**Kick-off: small ducted FPV quadcopter for training kits**

Our customer supplies kits to schools, flying clubs and pilot-training centres. It wants a small quadcopter with ducted propellers and a forward camera, flown through video goggles. Pupils build it, crash it and repair it, so it must go together with small hand tools and no soldering. Plan for 3,000 craft a year.

Targets:

- Size: 81 mm class, measured diagonally between rotor axes. At most 125 x 125 mm in plan and 60 mm high, to fit the kit's storage trays.
- Mass: at most 45 g without battery.
- Flight: four minutes of mixed flying on one charge. Full thrust at least twice the take-off weight, so that a beginner can recover from a dive.
- Knocks: it will hit walls, floors and furniture daily. The camera must stay in place and aimed after a 30 N knock from the front or the side.
- Surroundings: sports halls and school yards, from -5 to 35 °C, sometimes damp.

It must work with what the customers already own:

- Single-cell 3.8 V, 450 mAh battery sticks: 16 mm wide, 6.2 to 6.6 mm thick, 62 mm long, with a BT2.0 socket in the end. Pupils change them by hand, without tools.
- Spare motors with three M1.4 threads on a 6.6 mm circle and a 1.5 mm shaft.
- 2.4 GHz hand controllers, and goggles that receive 5.8 GHz video. The video must be able to run at 25 mW.
- USB Micro-B leads for set-up, with grips up to 10.6 x 8.5 mm, used without taking the craft apart.

Safety: the motors must stop when the radio link is lost, and an instructor must be able to cut all power by hand at one obvious place.

Layout, materials, processes and suppliers are open.

# The design

**What the 81 mm diagonal leaves**

An 81 mm diagonal puts the rotor axes on a square of 57 mm. I set them at 28.5 mm from the middle in x and y, which gives 80.6 mm. I expect about 38.5 g dry: frame 10, motors and propellers 13, boards 5, camera 3.5, plates and small parts 7. The battery and its plug add 12.8 g, so it takes off at about 51 g, or 0.5 N. Each rotor carries 0.125 N in a hover.

Rotor size decides flight time. A propeller that sweeps 42.8 mm covers 1,440 mm², so a hover needs an air speed of √(0.125 / (2 x 1.2 x 0.00144)) = 6 m/s through it, and 0.75 W of ideal power per rotor. A 31 mm propeller would need 38% more. Going larger fails in the middle of the craft. The guards are 52.8 mm across outside, which leaves 4.2 mm between neighbours and an 8.6 mm corridor at the stack's posts. If the guards grew until they touched, that corridor would shrink to 4.0 mm, the width of a standoff alone.

The same corridor settles how the boards lie. I use the common 25.5 mm square of M2 posts. Set square to the craft, each post would stand 22.3 mm from a rotor axis, inside the guard. Turned 45 degrees, the posts lie on the craft's own axes at 18 mm, in the gaps between the guards.

**Drive**

The propeller goes straight on the motor's shaft. At full thrust I estimate 0.3 N a rotor at 36,000 rpm and 1.5 mN m, still to be measured. The motor is a bought 1102 outrunner wound for 22,000 rpm per volt. At 36,000 rpm it generates 1.6 V, so the cell has voltage in hand. A winding of 10,000 rpm per volt would generate 3.6 V, and a loaded cell sags below that. The torque constant is 60 / (2π x 22,000) = 0.43 mN m per ampere. At 5.5 A, less 0.4 A of idling, that gives 2.2 mN m. The steady rating is 1.3 mN m, so a hover at about 0.6 is easy, but full thrust is for bursts only.

The motor's two ball bearings carry the rotor, and a clip under the lower one holds it down against its own thrust. Diagonal pairs turn the same way, so the torques cancel and there are two hands of propeller. At 40,000 rpm a blade of 0.1 g, centred 12 mm out, pulls with 0.0001 x 4,190² x 0.012 = 21 N. Over about 3 mm² at the hub that is 7 MPa, which nylon stands. I mould the propellers in PA6 for toughness. It swells in damp, so the bore is held to 1.405 to 1.47 mm and still grips the 1.5 mm shaft at its widest.

**One frame for guards, arms and stack**

Separate guards screwed to a flat plate would be easy to replace, but add screws exactly where the craft hits walls. At 3,000 a year a mould is reasonable, so one shot of impact-copolymer polypropylene forms four guards, motor seats, bridges and board supports. This grade bends and stays tough in frost. Each guard is 4.6 mm deep, 2.1 mm thick at the lip and 1.3 mm below, and clears the blade tips by at least 2.7 mm. Six struts carry each motor. Foam rings under the motors serve as feet.

**Where the cell goes**

The 62 mm stick is the longest rigid thing that the frame must carry. On top, under the camera, the cell and a 1.4 mm floor would lift the camera 8 mm and give every knock a longer lever. With the boards at their present height, the craft would also grow from 51 to 59 mm, with nothing left for padding under the 60 mm limit. So it slides in from the tail, below the guards' lower edge and between the rear struts. A nylon tray forms the floor and two straps of the frame form the roof. The bay is 16.4 x 6.9 mm. A 2 mm foam pad in a 0.9 mm pocket is squeezed 0.4 mm by the thinnest stick and 0.8 mm by the thickest, so friction holds the cell and I add no latch.

The cell's 7 mm head stands wholly behind the rear bridge, where finger and thumb can reach it. The price is balance: the cell's middle lies 17 mm aft, which moves the craft's centre of mass about 4 mm aft. In a hover each rear rotor then gives 0.14 N and each front one 0.11 N. That costs spare thrust.

**Boards, wires and camera**

The speed controllers sit on the lower board, close to the motors and the battery lead. The flight controller hangs from the top plate in silicone dampers, to keep vibration from its gyro. There are 3.5 mm between the boards, and the 2.9 mm lead socket takes most of it.

Three wires run along an inner strut from each motor to a keyed plug under the lower board. A seven-wire lead joins the boards, and a four-wire lead goes up to the camera. The battery lead is lashed to the lower board so that a pull doesn't reach its solder, snaps into the rear bridge and ends in a plug at the tail. That plug is the power cut. The flight controller carries the 2.4 GHz receiver, and a lost link ends the throttle signals.

The camera is a bought module with a 5.8 GHz transmitter, in an ABS box. It looks up 20 degrees, so that it sees level when the craft leans 20 degrees into forward flight. Two cheeks of the top plate hold it, its rear edge rests on the plate, and a ledge under its front keeps a knock from tipping it down. The plate is glass-filled nylon for stiffness. A 30 N side knock puts 15 N on each cheek. Two thirds of the way down, 5 mm below the screw, the cheek is 5.2 x 1.54 mm, so the stress is 15 x 5 x 6 / (5.2 x 1.54²) = 36 MPa. The cheeks thicken toward the root, so the stress is much the same there.

**Building and repairing**

The boards arrive with sockets, standoffs and battery lead fitted. The pupil screws the motors to the frame, pushes on the feet, lays the lower board on its two dowels, plugs in the motors and ties their wires. The tray goes on from below with three long screws, which also hold the stack down. Four washers go on the standoffs. The top plate, with flight controller and camera already on it, is held 20 mm up while the stack lead is plugged in, then takes four screws. The propellers are pressed on last, with the shaft's foot backed through the hole in the motor's seat, then the battery slides in.

To change a motor, the tray must come off and the wire tie be cut, and those three screws also free the stack. I chose fewer screws over a quicker motor change.

**Check against the brief**

- Class: met, 80.6 mm.
- Plan size: met, 110 mm wide and 111 mm long over the lugs, with the battery plug inside that.
- Height: met, 51 mm to the antenna's tip.
- Mass: about 38.5 g dry against 45 g, an estimate to be weighed.
- Four minutes: to be tested. At a mean 18 W, 0.07 h uses 1.26 Wh of the cell's 1.71 Wh.
- Thrust: to be tested. All four flat out give an estimated 4 x 0.3 / 0.5 = 2.4 times the weight, but in level trim the rear pair reaches its limit first, at 0.3 / 0.14 = 2.1. If trials fall below 2, the propeller or the balance must change.
- 30 N knock: to be tested. The cheeks' 36 MPa compares with about 100 for damp glass-filled nylon, but their sharp roots, the plate's narrow bars and the 1.4 mm screws in ABS need a trial. So does the frame, in repeated crashes.
- Frost, damp and heat: to be tested, above all the propellers' grip and, at 35 °C, the video transmitter in its box.
- Battery: all listed sizes fit without tools. The foam's hold in a crash is to be tested; if the cell slips, the tray needs a latch.
- Motors: met, the seats have the three-hole pattern and the propellers fit the shaft. A spare whose leads lack the 3-way 1.25 mm plug needs one crimped on.
- Radio and video: met by the receiver and by a transmitter with a 25 mW setting.
- USB: to be tested. The guard's lip is dipped and clears the largest grip by 0.4 mm. The top plate's edge stands 0.5 mm beyond the socket's mouth and stops the largest grip there, so thick grips must be tried, and the edge notched if their plugs don't seat.
- No soldering: met for building and for changing plugged parts. The battery lead and the receiver's wire come soldered on, so if one tears off, its board is replaced. Small screwdrivers, a cutter, a peg to back the shaft and, for spare motors without the plug, a crimping tool do the rest, but the force to press on the tightest propeller must be measured.
- Stopping: the power cut is met by the tail plug. The lost-link stop is to be tested with the firmware.

One more weak spot: the motor plugs are rated 1 A in still air and carry about 1.8 A in a hover and 3.8 A at full thrust. They sit outside the guards, under the lower board, so I can't count on the propellers' wind. Their temperature must be measured, and unless their maker clears these currents, plugs and sockets of a higher rating must replace them.

design.py (build123d, millimetres) builds the pieces and their assembly, and ends with product, the parts list, where each made piece names the folder of its shop programs. Its other words: bodies: what moves as one, the first standing still; joins: how the copies of a body hold; joints: a tree, each at 0 in the pose drawn; cables: drawn only; order: each copy with the way it comes from, and how far; show: about six seconds of the product at work; yearly: how many are made in a year; spec: the ratings, loads, sizes and flows of such a product; drives: what moves each axis; balances: it walks, flies, swims or balances; tolerances: datums, sizes and fits that matter, by piece. Part 1 of 2:

FILE: design.py
"""A ducted 81 mm FPV quadcopter on one cell. The nose points to -y; left and right are as seen facing it."""

import functools
import math

from build123d import *


UP = (Align.CENTER, Align.CENTER, Align.MIN)
DOWN = (Align.CENTER, Align.CENTER, Align.MAX)
DRAFT = 1
FINE_DRAFT = 0.6

# Layout
ARM = 28.5  # rotor axes from the middle, in x and in y
POST_R = 18  # stack posts: the standard whoop square, turned 45 degrees
M2_CLEAR = 2.2
ROTORS = {  # side in x, side in y, hand (1: anticlockwise from above), angle of the first blade
    "front left": (-1, -1, -1, 6),
    "front right": (1, -1, 1, 32),
    "rear right": (1, 1, -1, 0),
    "rear left": (-1, 1, 1, 45),
}

# Frame: guards
RING_TOP, RING_BOTTOM = 16, 11.4
RING_OUT, RING_IN = 26.4, 24.3  # radii at the lip
RING_LOW_OUT, RING_LOW_IN = 25.4, 24.1  # radii at the lower edge
LIP_ROUND = 0.4
SEAT_R, SEAT_TOP, SEAT_BOTTOM = 7.7, 3.8, 2
SEAT_RECESS_D, SEAT_RECESS = 9.6, 0.7  # room for the screw heads
SEAT_RELIEF_D, SEAT_HOLE_D = 4, 1.6
STRUT_W, STRUT_FILLET = 3, 0.8
STRUT_TOP = [(10, SEAT_TOP), (20, 5.8), (RING_LOW_IN, RING_BOTTOM)]  # start, knee and end of the sweep
STRUT_UNDER = [(11, SEAT_BOTTOM), (21, 4.45), (RING_LOW_OUT, RING_BOTTOM)]
LUG_R, RIB_R = 27.2, 26.7  # the lug, and the rib that runs up the guard from it
SHUT_OFF = 3  # degrees: the ribs' flanks lean as the mould's halves do where they shut on each other
LUG_UNDER = [(12, SEAT_BOTTOM), (23, 4.75), (LUG_R, RING_BOTTOM)]
LUG_W, SIDE_LUG_W, LUG_FLARE = 4.6, 3.6, (22.5, 24.4)
SIDE_STRUT, END_STRUT, DIAGONAL_STRUT = 22, 100, 139  # angles from the outward x, to both sides
STRUTS = [side * angle for angle in (SIDE_STRUT, END_STRUT, DIAGONAL_STRUT) for side in (1, -1)]
FRONT_LUGS = (SIDE_STRUT, -SIDE_STRUT, END_STRUT, DIAGONAL_STRUT)
REAR_LUGS = FRONT_LUGS[:3]  # the battery passes between the rear diagonal struts
LUG_EYE_W, LUG_EYE_H, LUG_EYE_DEPTH, LUG_EYE_Z = 1.3, 1.2, 1.4, 10
TAB_ANGLE, TAB_H = 28, 1.8  # the guard is deeper over each side strut
# Frame: middle
INNER_BRIDGE, OUTER_BRIDGE = (22.2, 25.7), (36.5, 39.5)
BRIDGE_FILLET, BRIDGE_BLEND, WELL_FILLET = 1, 3.5, 1.5
CORING_W, CORING_L, CORING_H = 1.4, 6.5, 3.2  # the inner bridges are hollow underneath
NOSE_W, NOSE_T, NOSE_BOTTOM = 12.6, 1.5, 8
MARK_D, MARK_H, MARK_SPREAD = 1.2, 0.15, 3  # round marks on the bridges
BOSS_D, BOSS_TOP, BOSS_RIB_W, BOSS_RIB_H = 6, 13.5, 1.6, 1.6
REAR_BORE_D, REAR_BORE = 4.3, 0.9  # pocket for the rear screw's head; its floor shields the battery
STRAP_Y, STRAP_W, STRAP_T, STRAP_LEAD_IN = 9.5, 2.4, 1, (1.2, 0.6)  # roof of the battery bay
DOWEL_X, DOWEL_D, DOWEL_PLAY, DOWEL_FOOT_D, DOWEL_TIP = -6.4, 1.2, 0.2, 2.2, 0.3  # one on each strap: the lower board fits one way only
CLIP_W, CLIP_H, CLIP_Z, CLIP_THROAT = 3.6, 1.8, 13.1, 1.3  # the battery lead snaps into the rear bridge from below
DIP_W, DIP_H = 11.6, 0.6  # the rear right lip clears a Micro-B plug's largest grip, 10.6 x 8.5
FOOT_D = 15
FOOT_HOLE_D, FOOT_COLLAR_D, FOOT_COLLAR_H, FOOT_LEAD_IN = 10.8, 11.6, 1.4, 0.3  # the foam ring is stretched over a collar round the motor screws

# Motor, size 1102; heights from its mounting face
MOTOR_PCD, MOTOR_THREAD = 6.6, 1.4  # standard whoop motor pattern, 3 x M1.4
LEAD_ANGLE = 122  # the leads leave between the two inner struts
BASE_D, BASE_T, TUBE_D, TUBE_H = 12.6, 1.5, 4.9, 5
BEARING_D, BEARING_W, BEARING_Z = 4, 2, (0.1, 3)  # 681X-ZZ
STATOR_D, STATOR_H, STATOR_Z, YOKE_D = 11, 2, 2.4, 6.1
TEETH, TOOTH_W, SHOE_T, SLOT_W, COIL_T = 9, 1, 0.45, 0.9, 0.55
POLES, AIR_GAP, MAGNET_T, MAGNET_H, MAGNET_ANGLE, FLUX_T = 12, 0.15, 0.4, 2.4, 24, 0.4
BELL_D, BELL_BOTTOM, BELL_TOP, BELL_CAP = 13.5, 1.6, 5.9, 0.65
NECK_D, NECK_TOP = 4, 7
BELL_WINDOWS, WINDOW_R, SPOKE_W = 9, (2.9, 5.8), 0.8
SHAFT_D, SHAFT_BOTTOM, SHAFT_TOP = 1.5, -0.75, 10
GROOVE_D, CLIP_T = 1.1, 0.25
MAGNET_R = STATOR_D / 2 + AIR_GAP

# Propeller; heights from the hub's underside
HUB_D, HUB_H, BLADES = 5.7, 3.7, 3
HUB_BORE_D, HUB_BORE, HUB_LEAD_IN = SHAFT_D - 0.05, 3.1, 0.25  # grips the standard 1.5 mm motor shaft all round
HUB_BORE_BAND = (-0.045, 0.02)  # the core pin is polished to size, so that the widest bore still grips when the nylon is damp
HUB_HOLE_D, HUB_HOLE_R = 1, 1.8
BLADE = [  # radius, leading edge (y, z), trailing edge (y, z), thickness
    (2, (1.6, 2.8), (-1.5, 1.1), 1),
    (6.3, (3.9, 3), (-3.4, 0.7), 0.9),
    (10.5, (4.6, 3.1), (-4.3, 0.7), 0.8),
    (15.8, (3.8, 3.1), (-3.5, 1.4), 0.75),
    (21.2, (2.7, 3.1), (-2.8, 2.1), 0.7),
]
BLADE_CAMBER, BLADE_TAIL = 0.04, 0.4  # camber as a share of the chord; land at the trailing edge: the thinnest blade that fills, and in translucent nylon only
CHORD_STEPS = 6

# Stack
ESC_T, ESC_GAP, ESC_REACH = 1, 0.4, 21.1
FC_SIDE, FC_T, FC_Z, FC_REACH = 24.6, 0.8, 18, 15.4
HANGER_R, HANGER_D = 12.3, 4.2  # the four small screws that carry the flight controller
DAMPER_D, DAMPER_WAIST, DAMPER_FLANGE, DAMPER_SQUEEZE = 4.2, 3.2, 0.9, 0.2
SLEEVE_D, SLEEVE_PLAY, SLEEVE_FLATS, SLEEVE_HEAD = 2.4, 0.1, 4, 0.8  # a tapped steel post: the screw seats on its end, which sets the squeeze
SLEEVE_LEAD_IN, SLEEVE_TAP, SLEEVE_BORE = (0.1, 0.5), 3.5, 5
STANDOFF_D, STANDOFF_L, STANDOFF_CHAMFER = 4, 6.5, 0.1
SHANK_D, SHANK_L, SHANK_HOLE_D = 3.1, 0.9, 3  # the standoff's knurled foot is pressed into the lower board and can't turn
SPIGOT_D, SPIGOT_L, SPIGOT_PLAY, SPIGOT_CHAMFER = 3, 1, 0.1, 0.2  # its top carries the washer and locates the top plate
WASHER_D, WASHER_T = 4.5, 0.3
PLATE_SIDE, PLATE_T, PLATE_TOP, LOBE_R, LOBE_FILLET = 27, 1.5, 23.6, 2.7, 2.5
SLOT_FROM, SLOT_TO, SLOT_END = 9.2, 11, 2  # slots along the sides; their ends stay this far from the diagonals
OPENING_SIDE, CROSS_BAR = 15.8, (-SLOT_END, 0.8)
COLLAR_D, COLLAR_LEAD_IN = 4.7, 0.15
CHEEK_T, CHEEK_FOOT, CHEEK_R = 1.1, (-5.5, 0.2), 1.9
CHEEK_ROOT = 1.8  # the cheeks thicken toward the plate, against a knock from the side
REST_W, REST_DEPTHS = 7.2, (1, 2.3)  # ledge under the camera, from and to behind its front face
ESC_TOP = BOSS_TOP + ESC_T
STANDOFF_TOP = ESC_TOP + STANDOFF_L
PLATE_Z = PLATE_TOP - PLATE_T
SLEEVE_Z = FC_Z - DAMPER_FLANGE + DAMPER_SQUEEZE
SLEEVE_L = PLATE_TOP - SLEEVE_Z

# Battery bay, for the standard 450 mAh single-cell stick with a BT2.0 head, which stands out at the tail; foam holds it, as on all such craft
TRAY_Z, TRAY_T, TRAY_TAIL, TRAY_POST_D = 3.1, 1.4, 16, 4
RAIL_T, RAIL_H, RAIL_PLAY, RAIL_LEAD_IN, TRAY_RIM = 1, 2.8, 0.2, (0.4, 1.5), 0.4
WALL_T, WALL_H, GUSSET_L = 1.4, 6.2, 1.3  # flat front stop across the whole cell, braced to the rails
VENT_D, VENT_PITCH, VENT_Y = 1.6, 2.8, -9.5
PAD_W, PAD_L, PAD_T, PAD_CORNER, PAD_Y = 13, 17, 2, 5, 3
PAD_POCKET, PAD_PLAY, BELLY_H = 0.9, 0.2, 0.6  # the floor steps down under the pad's pocket
NOSE_PAD_W, NOSE_PAD_H, NOSE_PAD_CORNER = 15, 5.6, 1
CELL_W, CELL_T, CELL_L, CELL_HEAD, CELL_CORNER = 16, 6.5, 55, 7, 1.5
BATTERY_PLUG_W, BATTERY_PLUG_H, BATTERY_PLUG_L, BATTERY_PIN_D, BATTERY_PIN_L, BATTERY_PIN_PITCH = 6.2, 3.6, 7, 1, 3, 2  # BT2.0
BAY_W = CELL_W + 2 * RAIL_PLAY
BAY_FRONT = TRAY_POST_D / 2 - POST_R + 0.1
CELL_END = BAY_FRONT + PAD_T + CELL_L + CELL_HEAD
CELL_Z = RING_BOTTOM - CELL_T / 2

# Camera; its z is the line of sight, from the housing's front face, and its y points to the roof
CAMERA_TILT, CAMERA_Y = 20, -7.9
HOUSING_W, HOUSING_H, HOUSING_L, HOUSING_WALL, HOUSING_CORNER = 15.4, 12.6, 9, 1.1, 0.7
COLUMN_D, BEZEL_D, BEZEL_H = 1.8, 11, 0.6
PIVOT_DEPTH, PIVOT_PAD_D, PIVOT_X = 5, 3.2, 7.9
PIVOT_RIB_W, PIVOT_RIB_X, PIVOT_RIB_END = 2.9, 4.8, 6.6
PILOT_D, SMALL_CLEAR = 1.1, 1.5  # for 1.4 mm thread-forming screws
ROOF_HOLES, ROOF_HOLE_D = [(0, 7), (5.4, 5.8)], 1.5  # x and depth: vents over the transmitter
ROOF_MARKS, ROOF_MARK_D, ROOF_MARK_H = [(0, 3), (-6.3, 1.1), (6.3, 1.1)], 1.5, 0.25
AERIAL_X, AERIAL_DEPTH, AERIAL_STEM_D = -5.4, 6.7, 1.8
AERIAL_PIN_D, AERIAL_PIN_L = 1.2, 2
MODULE_SOCKET_Y, SOCKET_NOTCH = -3.2, (6.4, 9.5)  # the camera's socket looks out through the back
AERIAL_D, AERIAL_STEPS = 3.3, (4.7, 7.2, 15.5)  # ends of the sleeve, the bare stem and the tip
BACK_SCREW, BACK_BOSS_D = (5.2, -3.7), 2.8
SENSOR_DEPTH, VTX_DEPTH, MODULE_T, MODULE_W, MODULE_H = 4.9, 7.6, 0.8, 12.8, 10
LENS_D, LENS_L, LENS_GLASS_D = 10.8, 4.4, 8.2
LENS_THREAD, LENS_TAIL, HOLDER_D = 8, 3.4, 9.2  # M8 x 0.5 board lens

# Sockets and wires
MOTOR_SOCKET = (11.2, 3.4)  # PicoBlade 53047-0310, 1.25 mm pitch, under the side corners of the lower board
MOTOR_PITCH, MOTOR_PIN_OFFSET, MOTOR_SOCKET_H, MOTOR_PLUG_OUT, PLUG_IN = 1.25, 0.45, 4.2, 1.1, 2.8
SH_PITCH, SH_H, SH_L, SH_PLUG_OUT = 1, 2.9, 4.25, 1.6  # JST SH, side entry
PLUG_GRIP = 0.04  # plugs are drawn this much wider than their sockets, for their sprung contacts and locks
STACK_WAYS, CAMERA_WAYS = 7, 4
ESC_MOUTH, FC_MOUTH, CAMERA_MOUTH = (0.5, -2.65), 11.7, -6.6  # from the boards' middles
USB_OVERHANG, USB_FLARE = 0.7, 0.25  # the socket's flared mouth stands beyond the board's edge
USB_MOUTH = FC_SIDE / 2 + USB_OVERHANG
BATTERY_PAD, BATTERY_HOLE_D = (6.7, 10), 1.8  # plus at the front, minus at the rear
RX_PAD = (-11, 4.6)
WIRE_D, BATTERY_WIRE_D, THREAD_D = 0.6, 1.7, 0.2
TIE_R, TIE_Z = 12.5, 3  # ties of the motor leads
RELIEF_X, RELIEF_Y, RELIEF_HOLE_D, RELIEF_SPAN = 4.3, 14.8, 1, 2.2  # the battery lead is lashed to the lower board through a hole and a notch
LEAD_ARCH = 19.5  # height of the battery lead's slack

# Screws: thread, length, head diameter, head height
STACK_THREAD, HANGER_THREAD, HANGER_PITCH = 2, 1.6, 0.35
SCREWS = {
    "Top screw": (STACK_THREAD, 5, 3.8, 1.55),
    "Rear screw": (STACK_THREAD, 4, 4, 0.6),
    "Tray screw": (STACK_THREAD, 14, 3.8, 1.55),
    "Hanger screw": (HANGER_THREAD, 3, 3.2, 0.5),
    "Motor screw": (MOTOR_THREAD, 2.5, 2.5, 0.5),
    "Side screw": (1.4, 4, 2.5, 0.5),
    "Back screw": (1.4, 8, 2.5, 0.5),
}


def polar(radius, angle):
    return radius * math.cos(math.radians(angle)), radius * math.sin(math.radians(angle))


def lean(height, angle=DRAFT):
    return height * math.tan(math.radians(angle))


def sweep_up(points):
    """A strut's edge: level at first, then up to the guard in two arcs."""
    low = TangentArc(points[0], points[1], tangent=(1, 0))
    TangentArc(points[1], points[2], tangent=low % 1)


def bowl_section():
    """Half section of the room above the struts, which reaches into the guard's wall."""
    with BuildSketch(Plane.XZ) as section:
        with BuildLine():
            sweep_up(STRUT_TOP)
            Polyline(STRUT_TOP[2], (RING_IN + 2 * LIP_ROUND, RING_TOP), (0, RING_TOP), (0, SEAT_TOP), STRUT_TOP[0])
        make_face()
    return section.sketch


def ledge_section():
    """Half section of the room above the lugs."""
    with BuildSketch(Plane.XZ) as section:
        Polygon((RIB_R, RING_BOTTOM), (LUG_R + 3, RING_BOTTOM), (LUG_R + 3, RING_TOP), (RIB_R - lean(RING_TOP - RING_BOTTOM), RING_TOP), align=None)
    return section.sketch


def under_section(points):
    """Half section of the room under a strut."""
    with BuildSketch(Plane.XZ) as section:
        with BuildLine():
            sweep_up(points)
            Polyline(points[2], (LUG_R + 3, RING_BOTTOM), (LUG_R + 3, 0), (points[0][0], 0), points[0])
        make_face()
    return section.sketch


def lug_width(angle, lugs):
    return SIDE_LUG_W if abs(angle) == SIDE_STRUT else LUG_W if angle in lugs else STRUT_W


def strut_outline(tip):
    """One strut along x, from above; it widens to its lug under the ring."""
    side = [(0, STRUT_W / 2), (LUG_FLARE[0], STRUT_W / 2), (LUG_FLARE[1], tip / 2), (LUG_R + 1.5, tip / 2)]
    return [(r, -w) for r, w in side] + side[::-1]


def spider_plan(lugs):
    """Motor seat and six struts, from above."""
    with BuildSketch(Plane.XY.offset(RING_TOP)) as plan:
        Circle(SEAT_R)
        for angle in STRUTS:
            with Locations(Rot(Z=angle)):
                Polygon(*strut_outline(lug_width(angle, lugs)), align=None)
        fillet([v for v in plan.vertices() if math.hypot(v.X, v.Y) < SEAT_R + 0.1], STRUT_FILLET)
    return plan.sketch


def rib_blanks(lugs):
    """A block on each lug, from inside the guard's wall to beyond the lug; it widens toward the lip."""
    depth = RING_TOP - RING_BOTTOM
    with BuildPart() as blanks:
        with BuildSketch(Plane.XY.offset(RING_TOP)):
            for angle in lugs:
                with PolarLocations(RIB_R, 1, angle):
                    Rectangle(4, lug_width(angle, lugs) + 2 * (lean(depth, SHUT_OFF) - lean(depth)))
        extrude(amount=-depth, taper=SHUT_OFF)
    return blanks.part


def well_plan(gap, reach, corner):
    """The four-pointed opening between the guards."""
    with BuildSketch() as plan:
        Rectangle(2 * reach, 2 * reach)
        with GridLocations(2 * ARM, 2 * ARM, 2, 2):
            Circle(RING_OUT + gap, mode=Mode.SUBTRACT)
        fillet(plan.vertices(), corner)
    return plan.sketch


def gap_at(distance):
    """Width between two guards at this distance from the middle."""
    return 2 * (ARM - math.sqrt(RING_OUT**2 - (distance - ARM) ** 2))


def eyes(lugs):
    return [angle for angle in lugs if abs(angle) != SIDE_STRUT]


def eye_plane(angle):
    """Floor of a lug's square eye, which looks fore or aft."""
    x, y = polar(LUG_R, angle)
    return Plane((x, y - LUG_EYE_DEPTH, LUG_EYE_Z), x_dir=(1, 0, 0), z_dir=(0, 1, 0))


def guard(lugs):
    """A guard about its own axis, with the craft's side toward +x and its end toward +y."""
    with BuildPart() as part:
        extrude(spider_plan(lugs), amount=SEAT_BOTTOM - RING_TOP, taper=DRAFT)
        revolve(under_section(LUG_UNDER), mode=Mode.SUBTRACT)
        add(rib_blanks(lugs))
        revolve(ledge_section(), mode=Mode.SUBTRACT)
        with BuildSketch(Plane.XZ, mode=Mode.PRIVATE) as above:
            Polygon((0, RING_BOTTOM), (LUG_R + 3, RING_BOTTOM), (LUG_R + 3, RING_TOP), (0, RING_TOP), align=None)
        for angle in sorted(set(STRUTS) - set(lugs)):  # a strut without a lug ends under the ring
            for section in (under_section(STRUT_UNDER), above.sketch):
                revolve(section.rotate(Axis.Z, angle - 15), revolution_arc=30, mode=Mode.SUBTRACT)
        revolve(bowl_section(), mode=Mode.SUBTRACT)
        with BuildSketch(Plane.XZ) as wall:
            Polygon((RING_LOW_IN, RING_BOTTOM), (RING_LOW_OUT, RING_BOTTOM), (RING_OUT, RING_TOP), (RING_IN, RING_TOP), align=None)
            fillet(wall.vertices().group_by(Axis.Y)[-1].sort_by(Axis.X)[0], LIP_ROUND)
        revolve()
        with BuildSketch(Plane.XZ, mode=Mode.PRIVATE) as tab:
            Polygon((RING_LOW_IN, RING_BOTTOM), (RING_LOW_IN + lean(TAB_H), RING_BOTTOM - TAB_H), (RING_LOW_OUT - lean(TAB_H), RING_BOTTOM - TAB_H), (RING_LOW_OUT, RING_BOTTOM), align=None)
        for angle in (SIDE_STRUT, -SIDE_STRUT):
            revolve(tab.sketch.rotate(Axis.Z, angle - TAB_ANGLE / 2), revolution_arc=TAB_ANGLE)
        for angle in eyes(lugs):
            with BuildSketch(eye_plane(angle)):
                Rectangle(LUG_EYE_W, LUG_EYE_H)
            extrude(amount=2 * LUG_EYE_DEPTH, mode=Mode.SUBTRACT)
        with Locations((0, 0, SEAT_BOTTOM)):
            Cylinder(FOOT_COLLAR_D / 2, FOOT_COLLAR_H, align=DOWN)
        chamfer(part.edges().sort_by(Axis.Z)[0], FOOT_LEAD_IN)
        Cone(SEAT_RECESS_D / 2 + lean(SEAT_BOTTOM + SEAT_RECESS), SEAT_RECESS_D / 2, SEAT_BOTTOM + SEAT_RECESS, align=UP, mode=Mode.SUBTRACT)
        Cylinder(SEAT_RELIEF_D / 2, 2 * SEAT_TOP, align=UP, mode=Mode.SUBTRACT)
        with PolarLocations(MOTOR_PCD / 2, 3, 180 - LEAD_ANGLE):
            Cylinder(SEAT_HOLE_D / 2, 2 * SEAT_TOP, align=UP, mode=Mode.SUBTRACT)
    return part.part


def dowels():
    return [(DOWEL_X, side * STRAP_Y) for side in (-1, 1)]


def strap_lead_ins():
    """What is chamfered off the straps' rear lower edges, for the battery's nose."""
    with BuildPart() as wedges:
        with BuildSketch(Plane.YZ):
            with Locations(*[(side * STRAP_Y + STRAP_W / 2, RING_BOTTOM) for side in (-1, 1)]):
                Polygon((0, 0), (0, STRAP_LEAD_IN[1]), (-STRAP_LEAD_IN[0], 0), align=None)
        extrude(amount=BAY_W / 2, both=True)
    return wedges.part


def clip_section():
    """The keyhole for the battery lead, on the rear bridge's inner face."""
    with BuildSketch(Plane.XZ.offset(-OUTER_BRIDGE[0])) as keyhole:
        with Locations((0, CLIP_Z)):
            SlotOverall(CLIP_W, CLIP_H)
        Polygon((-CLIP_THROAT / 2, CLIP_Z), (-CLIP_THROAT / 2, RING_BOTTOM + 0.4), (-CLIP_THROAT / 2 - 0.4, RING_BOTTOM), (CLIP_THROAT / 2 + 0.4, RING_BOTTOM),
                (CLIP_THROAT / 2, RING_BOTTOM + 0.4), (CLIP_THROAT / 2, CLIP_Z), align=None)
    return keyhole.sketch


def top_recesses():
    """The marks on the bridges, and the dip in the lip before the USB socket."""
    with BuildPart() as recesses:
        with BuildSketch(Plane.XY.offset(RING_TOP)):
            with PolarLocations(0, 4):
                with Locations((sum(OUTER_BRIDGE) / 2, 0), *[(sum(INNER_BRIDGE) / 2, side * MARK_SPREAD) for side in (-1, 1)]):
                    Circle(MARK_D / 2)
        extrude(amount=-MARK_H)
        with BuildSketch(Plane((0, 0, RING_TOP), x_dir=(-1, 1, 0), z_dir=(1, 1, 0)).offset(USB_MOUTH)):
            Polygon((-DIP_W / 2, -DIP_H), (DIP_W / 2, -DIP_H), (DIP_W / 2 + 2 * DIP_H, 0), (-DIP_W / 2 - 2 * DIP_H, 0), align=None)
        extrude(amount=DIP_W / 2)
    return recesses.part


@functools.cache
def make_frame():
    depth = RING_TOP - RING_BOTTOM
    with BuildPart() as frame:
        with BuildSketch(Plane.XY.offset(RING_TOP)):  # the middle, with the four inner bridges
            Rectangle(2 * INNER_BRIDGE[1], 2 * INNER_BRIDGE[1])
        extrude(amount=-depth, taper=DRAFT)
        extrude(well_plan(0, INNER_BRIDGE[0], WELL_FILLET).moved(Pos(Z=RING_TOP)), amount=-depth, taper=DRAFT, mode=Mode.SUBTRACT)
        with BuildSketch(Plane.XY.offset(RING_TOP), mode=Mode.PRIVATE) as bridge:
            with Locations((0, OUTER_BRIDGE[0] - BRIDGE_FILLET / 2)):
                Rectangle(gap_at(OUTER_BRIDGE[1] + BRIDGE_BLEND) + 3, OUTER_BRIDGE[1] - OUTER_BRIDGE[0] + BRIDGE_BLEND, align=(Align.CENTER, Align.MIN))
            with Locations((0, OUTER_BRIDGE[0])):
                RectangleRounded(gap_at(OUTER_BRIDGE[0]), 4 * BRIDGE_FILLET, BRIDGE_FILLET, align=(Align.CENTER, Align.MAX), mode=Mode.SUBTRACT)
            with Locations((0, OUTER_BRIDGE[1])):
                RectangleRounded(gap_at(OUTER_BRIDGE[1] + BRIDGE_BLEND), 3 * BRIDGE_BLEND, BRIDGE_BLEND, align=(Align.CENTER, Align.MIN), mode=Mode.SUBTRACT)
        for angle in range(0, 360, 90):
            extrude(bridge.sketch.rotate(Axis.Z, angle), amount=-depth, taper=DRAFT)
        with GridLocations(2 * ARM, 2 * ARM, 2, 2):  # bridges end inside the guards' walls
            Cylinder((RING_LOW_IN + RING_LOW_OUT) / 2, 2 * RING_TOP, align=UP, mode=Mode.SUBTRACT)
        with BuildSketch(Plane.XY.offset(RING_BOTTOM)):
            with PolarLocations(sum(INNER_BRIDGE) / 2, 4):
                RectangleRounded(CORING_W, CORING_L, 0.4)
        extrude(amount=CORING_H, taper=DRAFT, mode=Mode.SUBTRACT)
        with BuildSketch(Plane.XY.offset(RING_TOP)):  # flat face of the front bridge
            with Locations((0, NOSE_T / 2 - OUTER_BRIDGE[1])):
                Rectangle(NOSE_W, NOSE_T)
        extrude(amount=NOSE_BOTTOM - RING_TOP, taper=DRAFT)
        with BuildSketch(Plane.XY.offset(RING_BOTTOM)):
            with PolarLocations(POST_R, 4):
                Rectangle(BOSS_RIB_W, gap_at(POST_R) + 1.6)
        extrude(amount=BOSS_RIB_H, taper=DRAFT)
        with BuildSketch(Plane.XY.offset(RING_BOTTOM)):
            with PolarLocations(POST_R, 4):
                Circle(BOSS_D / 2)
        extrude(amount=BOSS_TOP - RING_BOTTOM, taper=DRAFT)
        with BuildSketch(Plane.XY.offset(RING_BOTTOM)):
            with GridLocations(0, 2 * STRAP_Y, 1, 2):
                Rectangle(gap_at(STRAP_Y - STRAP_W / 2), STRAP_W)
            with GridLocations(2 * ARM, 2 * ARM, 2, 2):
                Circle(RING_LOW_OUT, mode=Mode.SUBTRACT)
        extrude(amount=STRAP_T)
        add(strap_lead_ins(), mode=Mode.SUBTRACT)
        with Locations(*[(x, y, RING_BOTTOM + STRAP_T) for x, y in dowels()]):
            Cylinder(DOWEL_FOOT_D / 2, BOSS_TOP - RING_BOTTOM - STRAP_T, align=UP)
        with Locations(*[(x, y, ESC_TOP) for x, y in dowels()]):
            Cylinder(DOWEL_D / 2, ESC_T, align=DOWN)
            Cone(DOWEL_D / 2, DOWEL_D / 2 - DOWEL_TIP, DOWEL_TIP, align=UP)
        with Locations(*tray_posts()):
            Cylinder(M2_CLEAR / 2, RING_TOP, align=UP, mode=Mode.SUBTRACT)
        with Locations((0, POST_R, BOSS_TOP)):
            Cylinder(REAR_BORE_D / 2, REAR_BORE, align=DOWN, mode=Mode.SUBTRACT)
        extrude(clip_section(), amount=OUTER_BRIDGE[1] - OUTER_BRIDGE[0], dir=(0, 1, 0), mode=Mode.SUBTRACT)
        rear_right = guard(REAR_LUGS).moved(Pos(ARM, ARM))
        front_right = guard(FRONT_LUGS).moved(Pos(ARM, ARM)).mirror(Plane.XZ)
        add([rear_right, front_right, rear_right.mirror(Plane.YZ), front_right.mirror(Plane.YZ)])
        add(top_recesses(), mode=Mode.SUBTRACT)
    return frame.part


def make_foot_pad():
    with BuildPart() as pad:
        Cylinder(FOOT_D / 2, SEAT_BOTTOM, align=UP)
        Hole(FOOT_HOLE_D / 2)
    return pad.part


def camber(lead, trail, hand, share, lift=0):
    """The point of a blade section's middle line at this share of its chord from the nose, raised by lift."""
    y, z = (a + share * (b - a) for a, b in zip(lead, trail))
    return hand * y, z + 4 * BLADE_CAMBER * share * (1 - share) * (lead[0] - trail[0]) + lift


def aerofoil(lead, trail, thick, hand):
    """From the tail over the back, round the nose and along the face: a round nose, thickest at a third of the chord, and a fine tail."""
    points = []
    for k in range(-CHORD_STEPS, CHORD_STEPS + 1):
        share = (k / CHORD_STEPS) ** 2
        half = (thick - BLADE_TAIL / 3) * math.sqrt(27 * share) * (1 - share) / 4 + share * BLADE_TAIL / 2
        points.append(camber(lead, trail, hand, share, math.copysign(half, -k)))
    return points


def propeller(hand):
    with BuildPart() as blade:
        for radius, lead, trail, thick in BLADE:
            with BuildSketch(Plane.YZ.offset(radius)):
                with BuildLine():
                    points = aerofoil(lead, trail, thick, hand)
                    add(Edge.make_spline([Vector(point) for point in points], parameters=range(len(points))))
                    Line(points[-1], points[0])
                make_face()
        loft()
    with BuildPart() as prop:
        Cone(HUB_D / 2, HUB_D / 2 - lean(HUB_H, FINE_DRAFT), HUB_H, align=UP)
        fillet(prop.edges().sort_by(Axis.Z)[-1], 0.25)
        with PolarLocations(0, BLADES):
            add(blade.part)
        Cylinder(HUB_BORE_D / 2, HUB_BORE, align=UP, mode=Mode.SUBTRACT)
        Cone(HUB_BORE_D / 2 + HUB_LEAD_IN, HUB_BORE_D / 2, HUB_LEAD_IN, align=UP, mode=Mode.SUBTRACT)
        with PolarLocations(HUB_HOLE_R, 4, 45):
            Cylinder(HUB_HOLE_D / 2, HUB_H, align=UP, mode=Mode.SUBTRACT)
    return prop.part


def make_propeller_ccw():
    return propeller(1)


def make_propeller_cw():
    return propeller(-1)


def ring(outer, inner, height, bottom=0):
    with BuildPart() as part:
        with BuildSketch(Plane.XY.offset(bottom)):
            Circle(outer / 2)
            Circle(inner / 2, mode=Mode.SUBTRACT)
        extrude(amount=height)
    return part.part


def make_motor_base():
    """The leads leave along +x."""
    with BuildPart() as base:
        with BuildSketch():
            Circle(BASE_D / 2)
            with PolarLocations(BASE_D / 2 - 1.9, 2, 120, 240):
                SlotOverall(3.6, 1.8, rotation=90, mode=Mode.SUBTRACT)  # cooling windows
            with Locations((BASE_D / 2, 0)):
                RectangleRounded(5.6, 2.6, 0.5, mode=Mode.SUBTRACT)  # way out for the leads
        extrude(amount=BASE_T)
        Cylinder(TUBE_D / 2, TUBE_H, align=UP)
        Cylinder(BEARING_D / 2 - 0.35, TUBE_H, align=UP, mode=Mode.SUBTRACT)  # shoulder between the bearings
        Cylinder(BEARING_D / 2, BEARING_Z[0] + BEARING_W, align=UP, mode=Mode.SUBTRACT)
        with Locations((0, 0, BEARING_Z[1])):
            Cylinder(BEARING_D / 2, BEARING_W, align=UP, mode=Mode.SUBTRACT)
        with PolarLocations(MOTOR_PCD / 2, 3, 180):
            Cylinder(MOTOR_THREAD / 2, BASE_T, align=UP, mode=Mode.SUBTRACT)
    return base.part


def make_stator_stack():
    with BuildPart() as stack:
        with BuildSketch(Plane.XY.offset(STATOR_Z)):
            Circle(STATOR_D / 2)
            Circle(STATOR_D / 2 - SHOE_T, mode=Mode.SUBTRACT)
            with PolarLocations(STATOR_D / 2, TEETH, 180 / TEETH):
                Rectangle(4 * SHOE_T, SLOT_W, mode=Mode.SUBTRACT)
            with PolarLocations((STATOR_D - SHOE_T) / 4, TEETH):
                Rectangle((STATOR_D - SHOE_T) / 2, TOOTH_W)
            Circle(YOKE_D / 2)
            Circle(TUBE_D / 2, mode=Mode.SUBTRACT)
        extrude(amount=STATOR_H)
    return stack.part


def make_winding():
    """Nine coils, with the wires that run from one to the next under the stack."""
    start, end = YOKE_D / 2 + 0.05, STATOR_D / 2 - SHOE_T - 0.2
    with BuildPart() as winding:
        for k in range(TEETH):
            with BuildSketch(Plane.YZ.rotated((0, 0, 360 * k / TEETH)).offset(start)):
                with Locations((0, STATOR_Z + STATOR_H / 2)):
                    RectangleRounded(TOOTH_W + 2 * COIL_T, STATOR_H + 2 * COIL_T, COIL_T)
                    Rectangle(TOOTH_W, STATOR_H, mode=Mode.SUBTRACT)
            extrude(amount=end - start)
        add(ring(2 * start + 1, 2 * start - 0.4, COIL_T - 0.2, STATOR_Z - COIL_T - 0.1))
    return winding.part


def make_bearing_outer():
    """Outer ring with both shields."""
    with BuildPart() as outer:
        add(ring(BEARING_D, BEARING_D - 0.8, BEARING_W))
        for z in (0.1, BEARING_W - 0.2):
            add(ring(BEARING_D - 0.6, SHAFT_D + 0.76, 0.1, z))
    return outer.part


def make_bearing_inner():
    """Inner ring with its balls."""
    with BuildPart() as inner:
        add(ring(SHAFT_D + 0.7, SHAFT_D, BEARING_W))
        with Locations((0, 0, BEARING_W / 2)):
            with PolarLocations(1.28, 7):
                Sphere(0.3)
    return inner.part


def make_bell():
    inside = MAGNET_R + MAGNET_T + FLUX_T
    with BuildPart() as bell:
        with BuildSketch(Plane.XZ):
            Polygon((SHAFT_D / 2, TUBE_H), (SHAFT_D / 2 + 0.3, TUBE_H), (SHAFT_D / 2 + 0.55, BELL_TOP - BELL_CAP), (inside, BELL_TOP - BELL_CAP), (inside, BELL_BOTTOM),
                    (BELL_D / 2, BELL_BOTTOM), (BELL_D / 2, BELL_TOP - 0.25), (BELL_D / 2 - 0.25, BELL_TOP), (NECK_D / 2 + 0.5, BELL_TOP), (NECK_D / 2, BELL_TOP + 0.5),
                    (NECK_D / 2, NECK_TOP), (SHAFT_D / 2, NECK_TOP), align=None)
        revolve()
        with BuildSketch(Plane.XY.offset(BELL_TOP)) as windows:
            Circle(WINDOW_R[1])
            Circle(WINDOW_R[0], mode=Mode.SUBTRACT)
            with PolarLocations(WINDOW_R[1], BELL_WINDOWS):
                Rectangle(2 * WINDOW_R[1] - 1, SPOKE_W, mode=Mode.SUBTRACT)
            fillet(windows.vertices(), 0.4)
        extrude(amount=-BELL_CAP, mode=Mode.SUBTRACT)
    return bell.part


def make_flux_ring():
    return ring(2 * (MAGNET_R + MAGNET_T + FLUX_T), 2 * (MAGNET_R + MAGNET_T), BELL_TOP - BELL_CAP - BELL_BOTTOM, BELL_BOTTOM)


def make_magnet():
    with BuildPart() as magnet:
        with BuildSketch(Plane.XZ):
            with Locations((MAGNET_R + MAGNET_T / 2, STATOR_Z + STATOR_H / 2)):
                Rectangle(MAGNET_T, MAGNET_H)
        revolve(revolution_arc=MAGNET_ANGLE)
    return magnet.part


def make_shaft():
    with BuildPart() as shaft:
        with Locations((0, 0, SHAFT_BOTTOM)):
            Cylinder(SHAFT_D / 2, SHAFT_TOP - SHAFT_BOTTOM, align=UP)
        chamfer(shaft.edges().filter_by(GeomType.CIRCLE), 0.15)
        add(ring(2 * SHAFT_D, GROOVE_D, CLIP_T, BEARING_Z[0] - 2 * CLIP_T), mode=Mode.SUBTRACT)
    return shaft.part


def make_shim():
    return ring(SHAFT_D + 0.7, SHAFT_D, CLIP_T, BEARING_Z[0] - CLIP_T)


def make_clip():
    with BuildPart() as clip:
        with BuildSketch(Plane.XY.offset(BEARING_Z[0] - 2 * CLIP_T)):
            Circle(1.4)
            Circle(GROOVE_D / 2, mode=Mode.SUBTRACT)
            Rectangle(2, 0.8 * GROOVE_D, align=(Align.MIN, Align.CENTER), mode=Mode.SUBTRACT)
        extrude(amount=CLIP_T)
    return clip.part


def make_wire_tie():
    """Two turns of thread round a strut and the three leads beside it."""
    wide, high = STRUT_W - 2 * lean(RING_TOP - SEAT_TOP) + 2 * WIRE_D + 0.1, SEAT_TOP - SEAT_BOTTOM
    with BuildPart() as tie:
        with BuildSketch(Plane.YZ):
            RectangleRounded(wide + 2 * THREAD_D, high + 0.1 + 2 * THREAD_D, 0.25)
            Rectangle(wide, high + 0.1, mode=Mode.SUBTRACT)
        extrude(amount=THREAD_D, both=True)
    return tie.part


def make_relief_tie():
    """Two turns of thread through the lower board's hole and notch and round both battery wires, so that no pull reaches their solder joints."""
    with BuildPart() as tie:
        with BuildSketch(Plane.XZ):
            with BuildSketch(mode=Mode.PRIVATE) as bundle:
                Rectangle(RELIEF_SPAN - RELIEF_HOLE_D + 0.1, ESC_T, align=(Align.CENTER, Align.MIN))
                with Locations(*[(0, ESC_T + k * BATTERY_WIRE_D) for k in (0.5, 1.5)]):
                    RegularPolygon(BATTERY_WIRE_D / 2, 8, major_radius=False, rotation=22.5)
                make_hull()
            add(offset(bundle.sketch, THREAD_D, mode=Mode.PRIVATE))
            add(bundle.sketch, mode=Mode.SUBTRACT)
        extrude(amount=THREAD_D, both=True)
    return tie.part


def plate_plan():
    """Outline of the top plate: a square on its corner, with a lobe for each post."""
    with BuildSketch() as plan:
        Rectangle(PLATE_SIDE, PLATE_SIDE, rotation=45)
        with PolarLocations(POST_R, 4):
            Circle(LOBE_R)
        fillet(plan.vertices(), LOBE_FILLET)
    return plan.sketch


def camera_place():
    """The housing leans back, with its rear lower edge on the top plate and its front on a ledge."""
    tilt = math.radians(CAMERA_TILT)
    low = HOUSING_H / 2 * math.cos(tilt) + (HOUSING_L + HOUSING_WALL) * math.sin(tilt)
    return Pos(0, CAMERA_Y, PLATE_TOP + low) * Rot(X=90 - CAMERA_TILT)


def pivot():
    """y and z of the camera's side screws, from the top plate's underside."""
    at = (camera_place() * Pos(Z=-PIVOT_DEPTH)).position
    return at.Y, at.Z - PLATE_Z


def rest_top():
    """y and z of the two ends of the ledge's sloping top, from the top plate's underside."""
    ends = [(camera_place() * Pos(0, lean(HOUSING_L - depth, FINE_DRAFT) - HOUSING_H / 2, -depth)).position for depth in REST_DEPTHS]
    return [(at.Y, at.Z - PLATE_Z) for at in ends]


def make_top_plate():
    y, z = pivot()
    rest_front, rest_rear = rest_top()
    rest_y, rest_half = rest_rear[0] + 0.3, (OPENING_SIDE / 2 + SLOT_FROM) / math.sqrt(2)
    with BuildPart() as plate:
        extrude(plate_plan(), amount=PLATE_T)
        chamfer(plate.faces().sort_by(Axis.Z)[-1].edges(), 0.2)
        with BuildSketch() as windows:
            Rectangle(2 * SLOT_TO, 2 * SLOT_TO, rotation=45)
            Rectangle(2 * SLOT_FROM, 2 * SLOT_FROM, rotation=45, mode=Mode.SUBTRACT)
            for angle in (0, 90):
                Rectangle(2 * POST_R, 2 * SLOT_END, rotation=angle, mode=Mode.SUBTRACT)
            Rectangle(OPENING_SIDE, OPENING_SIDE, rotation=45)
            with Locations((0, CROSS_BAR[0])):
                Rectangle(2 * POST_R, CROSS_BAR[1] - CROSS_BAR[0], align=(Align.CENTER, Align.MIN), mode=Mode.SUBTRACT)
            with GridLocations(2 * PIVOT_X + CHEEK_ROOT, 0, 2, 1):  # feet of the cheeks
                Rectangle(CHEEK_ROOT + 0.6, SLOT_TO, align=(Align.CENTER, Align.MAX), mode=Mode.SUBTRACT)
            with Locations((0, HANGER_R)):
                Rectangle(2 * SLOT_END, HANGER_D + 0.4, mode=Mode.SUBTRACT)
            Polygon((-rest_half - rest_y, rest_y), (0, -rest_half), (rest_half + rest_y, rest_y), align=None, mode=Mode.SUBTRACT)  # foot of the ledge
            fillet(windows.vertices(), 0.4)
        extrude(amount=PLATE_T, mode=Mode.SUBTRACT)
        with BuildSketch():
            with PolarLocations(POST_R, 4):
                Circle(COLLAR_D / 2)
        extrude(amount=STANDOFF_TOP + WASHER_T - PLATE_Z, taper=DRAFT)
        with BuildSketch():  # hangers for the flight controller
            with PolarLocations(HANGER_R, 4):
                Circle(HANGER_D / 2)
        extrude(amount=FC_Z + FC_T + DAMPER_FLANGE - DAMPER_SQUEEZE - PLATE_Z, taper=DRAFT)
        add(cheeks(y, z))
        add(camera_rest(rest_front, rest_rear))
        with PolarLocations(POST_R, 4):
            Hole(M2_CLEAR / 2)
            with Locations((0, 0, STANDOFF_TOP + WASHER_T - PLATE_Z)):
                Cylinder((SPIGOT_D + SPIGOT_PLAY) / 2, SPIGOT_L - WASHER_T + SPIGOT_PLAY, align=UP, mode=Mode.SUBTRACT)
                Cone((SPIGOT_D + SPIGOT_PLAY) / 2 + COLLAR_LEAD_IN, (SPIGOT_D + SPIGOT_PLAY) / 2, COLLAR_LEAD_IN, align=UP, mode=Mode.SUBTRACT)
        with PolarLocations(HANGER_R, 4):
            Hole((SLEEVE_D + SLEEVE_PLAY) / 2)
    return plate.part


def camera_rest(front, rear):
    """The ledge under the camera's front, which keeps a knock from tipping it down."""
    with BuildPart() as rest:
        with BuildSketch(Plane.YZ):
            Polygon((front[0] - lean(front[1]), PLATE_T), (rear[0] + lean(rear[1]), PLATE_T), rear, front, align=None)
        extrude(amount=REST_W / 2, both=True)
        with BuildSketch(Plane.XZ):
            with Locations((0, PLATE_T)):
                Trapezoid(REST_W, front[1], 90 - 5 * DRAFT, align=(Align.CENTER, Align.MIN))
        extrude(amount=POST_R, mode=Mode.INTERSECT)
    return rest.part


def cheeks(y, z):
    """The two uprights that hold the camera."""
    with BuildPart() as pair:
        with BuildSketch(Plane.YZ) as side:
            Polygon((CHEEK_FOOT[0], PLATE_T), (CHEEK_FOOT[1], PLATE_T), (y + CHEEK_R, z + CHEEK_R), (y - CHEEK_R, z + CHEEK_R), align=None)
            fillet(side.vertices().group_by(Axis.Y)[-1], CHEEK_R - 0.2)
        extrude(amount=SLOT_TO, both=True)
        draft = lean(CHEEK_R, FINE_DRAFT)
        with BuildSketch(Plane.XZ):
            Polygon((PIVOT_X - lean(z - PLATE_T, FINE_DRAFT), PLATE_T), (PIVOT_X + CHEEK_ROOT, PLATE_T), (PIVOT_X + CHEEK_T + draft, z - CHEEK_R),
                    (PIVOT_X + CHEEK_T - draft, z + CHEEK_R), (PIVOT_X + draft, z + CHEEK_R), align=None)
            mirror(about=Plane.YZ)
        extrude(amount=SLOT_TO, both=True, mode=Mode.INTERSECT)
        with Locations((0, y, z)):
            Cylinder(SMALL_CLEAR / 2, 2 * SLOT_TO, rotation=(0, 90, 0), mode=Mode.SUBTRACT)
    return pair.part


def make_standoff():
    """Its shoulder stands on z = 0."""
    with BuildPart() as standoff:
        Cylinder(STANDOFF_D / 2, STANDOFF_L, align=UP)
        chamfer(standoff.edges().filter_by(GeomType.CIRCLE), STANDOFF_CHAMFER)
        Cylinder(SHANK_D / 2, SHANK_L, align=DOWN)
        Cylinder(SPIGOT_D / 2, STANDOFF_L + SPIGOT_L, align=UP)
        ends = standoff.edges().filter_by(GeomType.CIRCLE).sort_by(Axis.Z)
        chamfer([ends[0], ends[-1]], SPIGOT_CHAMFER)
        Hole(STACK_THREAD / 2)
    return standoff.part


def make_sleeve():
    """Its hexagon head lies under z = 0 and carries the damper."""
    with BuildPart() as sleeve:
        with BuildSketch():
            RegularPolygon(SLEEVE_FLATS / 2, 6, major_radius=False)
        extrude(amount=-SLEEVE_HEAD)
        Cylinder(SLEEVE_D / 2, SLEEVE_L - SLEEVE_LEAD_IN[1], align=UP)
        with Locations((0, 0, SLEEVE_L)):
            Cone(SLEEVE_D / 2, SLEEVE_D / 2 - SLEEVE_LEAD_IN[0], SLEEVE_LEAD_IN[1], align=DOWN)
            Cylinder(HANGER_THREAD / 2, SLEEVE_TAP, align=DOWN, mode=Mode.SUBTRACT)
            Cylinder((HANGER_THREAD - HANGER_PITCH) / 2, SLEEVE_BORE, align=DOWN, mode=Mode.SUBTRACT)
    return sleeve.part


def tray_posts():
    """Left, front and right; the tail stays open for the battery."""
    return [polar(POST_R, angle) for angle in (180, 270, 0)]


def wall_gussets():
    """The rails rise to the front wall."""
    with BuildPart() as gussets:
        with BuildSketch(Plane.YZ):
            with Locations((BAY_FRONT, TRAY_T)):
                Polygon((-WALL_T / 2, RAIL_H), (GUSSET_L, RAIL_H), (0, WALL_H - 1), (-WALL_T / 2, WALL_H - 1), align=None)
        extrude(amount=BAY_W, both=True)
        with BuildSketch(Plane.XY.offset(TRAY_T)):
            with GridLocations(BAY_W + RAIL_T, 0, 2, 1):
                Rectangle(RAIL_T, 2 * POST_R)
        extrude(amount=WALL_H, taper=DRAFT, mode=Mode.INTERSECT)
    return gussets.part


def make_battery_tray():
    front, outside = BAY_FRONT - WALL_T, BAY_W / 2 + RAIL_T
    with BuildPart() as tray:
        with BuildSketch() as plan:
            Rectangle(PLATE_SIDE, PLATE_SIDE, rotation=45)
            with Locations((0, TRAY_TAIL)):
                Rectangle(PLATE_SIDE, PLATE_SIDE, align=(Align.CENTER, Align.MIN), mode=Mode.SUBTRACT)
            with Locations(*tray_posts()):
                Circle(LOBE_R)
            with Locations((0, front - TRAY_RIM)):  # floor of the bay
                Rectangle(2 * (outside + TRAY_RIM), TRAY_TAIL - front + TRAY_RIM, align=(Align.CENTER, Align.MIN))
            fillet(plan.vertices().filter_by(lambda corner: abs(corner.X) > PLATE_SIDE / 2), LOBE_FILLET)
            fillet(plan.vertices().filter_by(lambda corner: abs(corner.X) < PLATE_SIDE / 2), 2 * TRAY_RIM)
            with Locations((0, VENT_Y)):
                with GridLocations(VENT_PITCH, 0, 5, 1):
                    Circle(VENT_D / 2, mode=Mode.SUBTRACT)
        extrude(amount=TRAY_T)
        chamfer(tray.faces().sort_by(Axis.Z)[-1].outer_wire().edges(), 0.3)  # lead-in for the battery
        with BuildSketch(Plane.XY.offset(TRAY_T)):
            with Locations(*tray_posts()):
                Circle(TRAY_POST_D / 2)
        extrude(amount=RING_BOTTOM - TRAY_Z - TRAY_T, taper=FINE_DRAFT)
        with BuildSketch(Plane.XY.offset(TRAY_T)):
            with Locations((0, BAY_FRONT)):
                RectangleRounded(2 * outside, WALL_T, 0.4, align=(Align.CENTER, Align.MAX))
        extrude(amount=WALL_H, taper=FINE_DRAFT)
        end = TRAY_TAIL - 1
        with BuildSketch(Plane.XY.offset(TRAY_T)):  # rails, each braced to its post, so that the pad doesn't bend the floor
            Polygon((BAY_W / 2, front + WALL_T / 2), (outside, front + WALL_T / 2), (outside, -RAIL_T / 2), (POST_R - M2_CLEAR / 2, -RAIL_T / 2), (POST_R - M2_CLEAR / 2, RAIL_T / 2), (outside, RAIL_T / 2),
                    (outside, end), (BAY_W / 2 + RAIL_LEAD_IN[0], end), (BAY_W / 2, end - RAIL_LEAD_IN[1]), align=None)
            mirror(about=Plane.YZ)
        extrude(amount=RAIL_H, taper=DRAFT)
        add(wall_gussets())
        with BuildSketch():
            with Locations((0, PAD_Y)):
                RectangleRounded(PAD_W + 2 * TRAY_T, PAD_L + 2 * TRAY_T, PAD_CORNER + TRAY_T)
        extrude(amount=-BELLY_H, taper=30)
        with BuildSketch(Plane.XY.offset(TRAY_T)):
            with Locations((0, PAD_Y)):
                RectangleRounded(PAD_W + 2 * PAD_PLAY, PAD_L + 2 * PAD_PLAY, PAD_CORNER + PAD_PLAY)
        extrude(amount=-PAD_POCKET, mode=Mode.SUBTRACT)
        with Locations(*tray_posts()):
            Hole(M2_CLEAR / 2)
    return tray.part


def foam_pad(wide, long, corner):
    with BuildPart() as pad:
        with BuildSketch():
            RectangleRounded(wide, long, corner)
        extrude(amount=PAD_T)
    return pad.part


def make_battery_pad():
    """Drawn at its free thickness: the battery squeezes it by 0.7 (0.4 if it is 6.2 thick), and is held against the straps with 6 to 10 N."""
    return foam_pad(PAD_W, PAD_L, PAD_CORNER)


def make_nose_pad():
    """Cushions the battery on the tray's front wall."""
    return foam_pad(NOSE_PAD_W, NOSE_PAD_H, NOSE_PAD_CORNER)


def back_screws():
    return [(side * BACK_SCREW[0], BACK_SCREW[1]) for side in (-1, 1)]


def roof_plane(x, depth):
    return Plane((x, HOUSING_H / 2, -depth), x_dir=(1, 0, 0), z_dir=(0, 1, 0))


def roof_holes():
    return [(*hole, ROOF_HOLE_D) for hole in ROOF_HOLES] + [(AERIAL_X, AERIAL_DEPTH, AERIAL_STEM_D + 0.3)]

def housing_room():
    """The room inside the housing, open at the back."""
    with BuildPart() as room:
        with BuildSketch(Plane.XY.offset(-HOUSING_L)):
            RectangleRounded(HOUSING_W - 2 * HOUSING_WALL, HOUSING_H - 2 * HOUSING_WALL, 0.4)
        extrude(amount=HOUSING_L - HOUSING_WALL, taper=FINE_DRAFT)
        fillet(room.faces().sort_by(Axis.Z)[-1].edges(), 0.25)
        with BuildSketch(Plane.XY.offset(-HOUSING_WALL)):  # ribs for the side screws
            with GridLocations(2 * PIVOT_RIB_X + 3, 0, 2, 1):
                RectangleRounded(3, PIVOT_RIB_W, 0.5)
        extrude(amount=HOUSING_WALL - PIVOT_RIB_END, taper=FINE_DRAFT, mode=Mode.SUBTRACT)
        with BuildSketch(Plane.XY.offset(-HOUSING_WALL)):  # corner bosses, on which the camera sits
            for x, y in back_screws():
                with Locations((x + math.copysign(BACK_BOSS_D / 2, x), y - BACK_BOSS_D / 2)):
                    RectangleRounded(2 * BACK_BOSS_D, 2 * BACK_BOSS_D, BACK_BOSS_D / 2)
        extrude(amount=HOUSING_WALL - SENSOR_DEPTH, taper=FINE_DRAFT, mode=Mode.SUBTRACT)
        with Locations(*[(x, y, -SENSOR_DEPTH) for x, y in back_screws()]):
            Cylinder(PILOT_D / 2, SENSOR_DEPTH - HOUSING_WALL, align=UP)
        with Locations((0, 0, -HOUSING_WALL)):
            Cylinder(LENS_THREAD / 2 + 0.15, HOUSING_WALL + BEZEL_H, align=UP)
    return room.part


def make_camera_housing():
    with BuildPart() as housing:
        with BuildSketch(Plane.XY.offset(-HOUSING_L)):
            RectangleRounded(HOUSING_W, HOUSING_H, HOUSING_CORNER)
        extrude(amount=HOUSING_L, taper=FINE_DRAFT)
        chamfer(housing.faces().sort_by(Axis.Z)[-1].edges(), 0.15)
        with GridLocations(HOUSING_W - COLUMN_D - 0.8, 0, 2, 1):  # rounded columns up the front corners
            with Locations((0, 0, 0.35 - COLUMN_D / 2)):
                Cylinder(COLUMN_D / 2, HOUSING_H - 0.6, rotation=(90, 0, 0))
        Cone(BEZEL_D / 2, BEZEL_D / 2 - BEZEL_H, BEZEL_H, align=UP)
        with Locations((0, 0, -PIVOT_DEPTH)):
            Cylinder(PIVOT_PAD_D / 2, 2 * PIVOT_X, rotation=(0, 90, 0))
        add(housing_room(), mode=Mode.SUBTRACT)
        with Locations((0, 0, -PIVOT_DEPTH)):
            Cylinder(PILOT_D / 2, 2 * PIVOT_X, rotation=(0, 90, 0), mode=Mode.SUBTRACT)
        for x, depth, d in roof_holes():
            with Locations(roof_plane(x, depth)):
                Cylinder(d / 2, HOUSING_WALL + 0.3, align=DOWN, mode=Mode.SUBTRACT)
        for x, depth in ROOF_MARKS:
            with Locations(roof_plane(x, depth)):
                Cylinder(ROOF_MARK_D / 2, ROOF_MARK_H, align=DOWN, mode=Mode.SUBTRACT)
    return housing.part


def make_camera_back():
    # Its outer face lies on z = 0
    with BuildPart() as back:
        with BuildSketch():
            RectangleRounded(HOUSING_W, HOUSING_H, HOUSING_CORNER)
        extrude(amount=HOUSING_WALL)
        with BuildSketch(Plane.XY.offset(HOUSING_WALL)):  # lip that locates it
            RectangleRounded(HOUSING_W - 2 * HOUSING_WALL - 0.2, HOUSING_H - 2 * HOUSING_WALL - 0.2, 0.5)
            RectangleRounded(HOUSING_W - 4 * HOUSING_WALL - 0.2, HOUSING_H - 4 * HOUSING_WALL - 0.2, 0.4, mode=Mode.SUBTRACT)
        extrude(amount=0.5)
        with Locations(*[(x, y, HOUSING_WALL) for x, y in back_screws()]):
            Cylinder(BACK_BOSS_D / 2 - 0.1, HOUSING_L - VTX_DEPTH - MODULE_T, align=UP)
            Hole(SMALL_CLEAR / 2)
        with BuildSketch():
            with Locations((0, -HOUSING_H / 2)):
                RectangleRounded(*SOCKET_NOTCH, 0.4)
            with Locations((0, 1.9)):
                with GridLocations(2.4, 0, 4, 1):  # cooling slots for the transmitter
                    SlotOverall(3.6, 1.1, rotation=90)
        extrude(amount=2 * HOUSING_WALL, mode=Mode.SUBTRACT)
    return back.part


def module_board(depth):
    with BuildSketch(Plane.XY.offset(-depth)) as board:
        RectangleRounded(MODULE_W, MODULE_H, 0.5)
        with Locations(*back_screws()):
            Circle(SMALL_CLEAR / 2, mode=Mode.SUBTRACT)
    return board.sketch


def make_camera_sensor():
    """Sensor board with its lens holder."""
    with BuildPart() as sensor:
        extrude(module_board(SENSOR_DEPTH), amount=-MODULE_T)
        with GridLocations(2 * PIVOT_RIB_X + 2.7, 0, 2, 1):
            Box(3, PIVOT_RIB_W + 0.3, 2 * HOUSING_L, mode=Mode.SUBTRACT)
        add(ring(HOLDER_D, LENS_THREAD, SENSOR_DEPTH - HOUSING_WALL - 0.3, -SENSOR_DEPTH))
        with Locations((0, 0, -SENSOR_DEPTH)):
            Box(4.2, 3.4, 0.4, align=UP)
    return sensor.part


def make_video_transmitter():
    """Board with its shield, spacers and antenna socket."""
    between = VTX_DEPTH - SENSOR_DEPTH - MODULE_T
    with BuildPart() as vtx:
        extrude(module_board(VTX_DEPTH), amount=-MODULE_T)
        with Locations(*back_screws()):
            add(ring(2.4, SMALL_CLEAR, between, -VTX_DEPTH))
        with Locations((0.4, 0.6, -VTX_DEPTH)):
            Box(7, 6, 1.2, align=UP)
        with Locations((AERIAL_X, MODULE_H / 2, -VTX_DEPTH)):
            Box(2, AERIAL_PIN_L + 0.6, between - 0.1, align=(Align.CENTER, Align.MAX, Align.MIN))
        with Locations(roof_plane(AERIAL_X, AERIAL_DEPTH)):
            Cylinder(AERIAL_PIN_D / 2, (HOUSING_H - MODULE_H) / 2 + AERIAL_PIN_L + 0.2, align=DOWN, mode=Mode.SUBTRACT)
    return vtx.part


def make_lens_barrel():
    head, glass = LENS_D / 2, LENS_GLASS_D / 2
    with BuildPart() as barrel:
        with BuildSketch(Plane.XZ):
            Polygon((1.6, -LENS_TAIL), (LENS_THREAD / 2 - 0.3, -LENS_TAIL), (LENS_THREAD / 2, 0.3 - LENS_TAIL), (LENS_THREAD / 2, 0.9), (head - 0.6, 0.9), (head - 0.6, 1.9), (head - 0.2, 1.9), (head, 2.1),
                    (head, LENS_L - 0.35), (head - 0.3, LENS_L), (glass, LENS_L), (glass - 0.2, LENS_L - 0.2), (glass - 0.2, LENS_L - 0.3), (glass, LENS_L - 0.4), (glass, LENS_L - 0.9), (1.6, LENS_L - 0.9), (1.5, LENS_L - 1.4),
                    (0.7, LENS_L - 1.7), (0.7, 1), align=None)
        revolve()
    return barrel.part


def make_lens_glass():
    with BuildPart() as glass:
        with BuildSketch(Plane.XZ):
            with BuildLine():
                Polyline((0, LENS_L + 0.3), (0, LENS_L - 0.9), (LENS_GLASS_D / 2, LENS_L - 0.9), (LENS_GLASS_D / 2, LENS_L - 0.4))
                TangentArc((0, LENS_L + 0.3), (LENS_GLASS_D / 2, LENS_L - 0.4), tangent=(1, 0))
            make_face()
        revolve()
    return glass.part


def make_aerial_stem():
    """Coax and plug; z = 0 is the housing's roof."""
    below = (HOUSING_H - MODULE_H) / 2
    with BuildPart() as stem:
        with Locations((0, 0, -below)):
            Cylinder(AERIAL_STEM_D / 2, below + AERIAL_STEPS[1], align=UP)
            Cylinder(AERIAL_PIN_D / 2, AERIAL_PIN_L, align=DOWN)
        with Locations((0, 0, AERIAL_STEPS[1])):
            Cylinder(0.3, AERIAL_STEPS[2] - AERIAL_STEPS[1] - 1, align=UP)
    return stem.part


def make_aerial_sleeve():
    with BuildPart() as sleeve:
        Cylinder(AERIAL_D / 2, AERIAL_STEPS[0], align=UP)
        chamfer(sleeve.edges().sort_by(Axis.Z)[-1], 0.25)
        Cylinder(AERIAL_D / 2 + 0.25, 0.4, align=UP)
        Hole(AERIAL_STEM_D / 2)
    return sleeve.part


def make_aerial_tip():
    with BuildPart() as tip:
        with Locations((0, 0, AERIAL_STEPS[1])):
            Cylinder(AERIAL_D / 2, AERIAL_STEPS[2] - AERIAL_STEPS[1], align=UP)
            fillet(tip.edges().sort_by(Axis.Z)[-1], 1.1)
            fillet(tip.edges().sort_by(Axis.Z)[0], 0.5)
            Cylinder(0.3, AERIAL_STEPS[2] - AERIAL_STEPS[1] - 1, align=UP, mode=Mode.SUBTRACT)
    return tip.part


def motor_pins(sx, sy):
    """The three holes of one motor's socket, from the middle outward."""
    return [(sx * (MOTOR_SOCKET[0] - MOTOR_PIN_OFFSET), sy * (MOTOR_SOCKET[1] + k * MOTOR_PITCH)) for k in (-1, 0, 1)]


def relief_holes():
    """The tie's hole, and the round end of its notch."""
    return [(RELIEF_X + side * RELIEF_SPAN / 2, RELIEF_Y) for side in (-1, 1)]


def esc_plan():
    with BuildSketch() as plan:
        add(well_plan(ESC_GAP, ESC_REACH, 1.5))
        with Locations(relief_holes()[1]):
            Circle(RELIEF_HOLE_D / 2, mode=Mode.SUBTRACT)
            Rectangle(RELIEF_SPAN, RELIEF_HOLE_D, align=(Align.MIN, Align.CENTER), mode=Mode.SUBTRACT)
    return plan.sketch


def make_esc_board():
    with BuildPart() as board:
        extrude(esc_plan(), amount=ESC_T)
        with PolarLocations(POST_R, 4):
            Hole(SHANK_HOLE_D / 2)
        with Locations(*dowels()):
            Hole((DOWEL_D + DOWEL_PLAY) / 2)
        with Locations(relief_holes()[0]):
            Hole(RELIEF_HOLE_D / 2)
        with Locations(*[pin for sx, sy, _, _ in ROTORS.values() for pin in motor_pins(sx, sy)]):
            Hole(0.25)
        with Locations((BATTERY_PAD[0], BATTERY_PAD[1]), (BATTERY_PAD[0], -BATTERY_PAD[1])):
            Hole(BATTERY_HOLE_D / 2)
    return board.part


def fc_plan():
    with BuildSketch() as plan:
        Rectangle(FC_SIDE, FC_SIDE)
        Rectangle(2 * FC_REACH, 2 * FC_REACH, rotation=45, mode=Mode.INTERSECT)
        fillet(plan.vertices(), 1.5)
    return plan.sketch


def make_flight_controller():
    with BuildPart() as board:
        extrude(fc_plan(), amount=FC_T)
        with PolarLocations(HANGER_R, 4, 45):
            Hole(DAMPER_WAIST / 2)
    return board.part
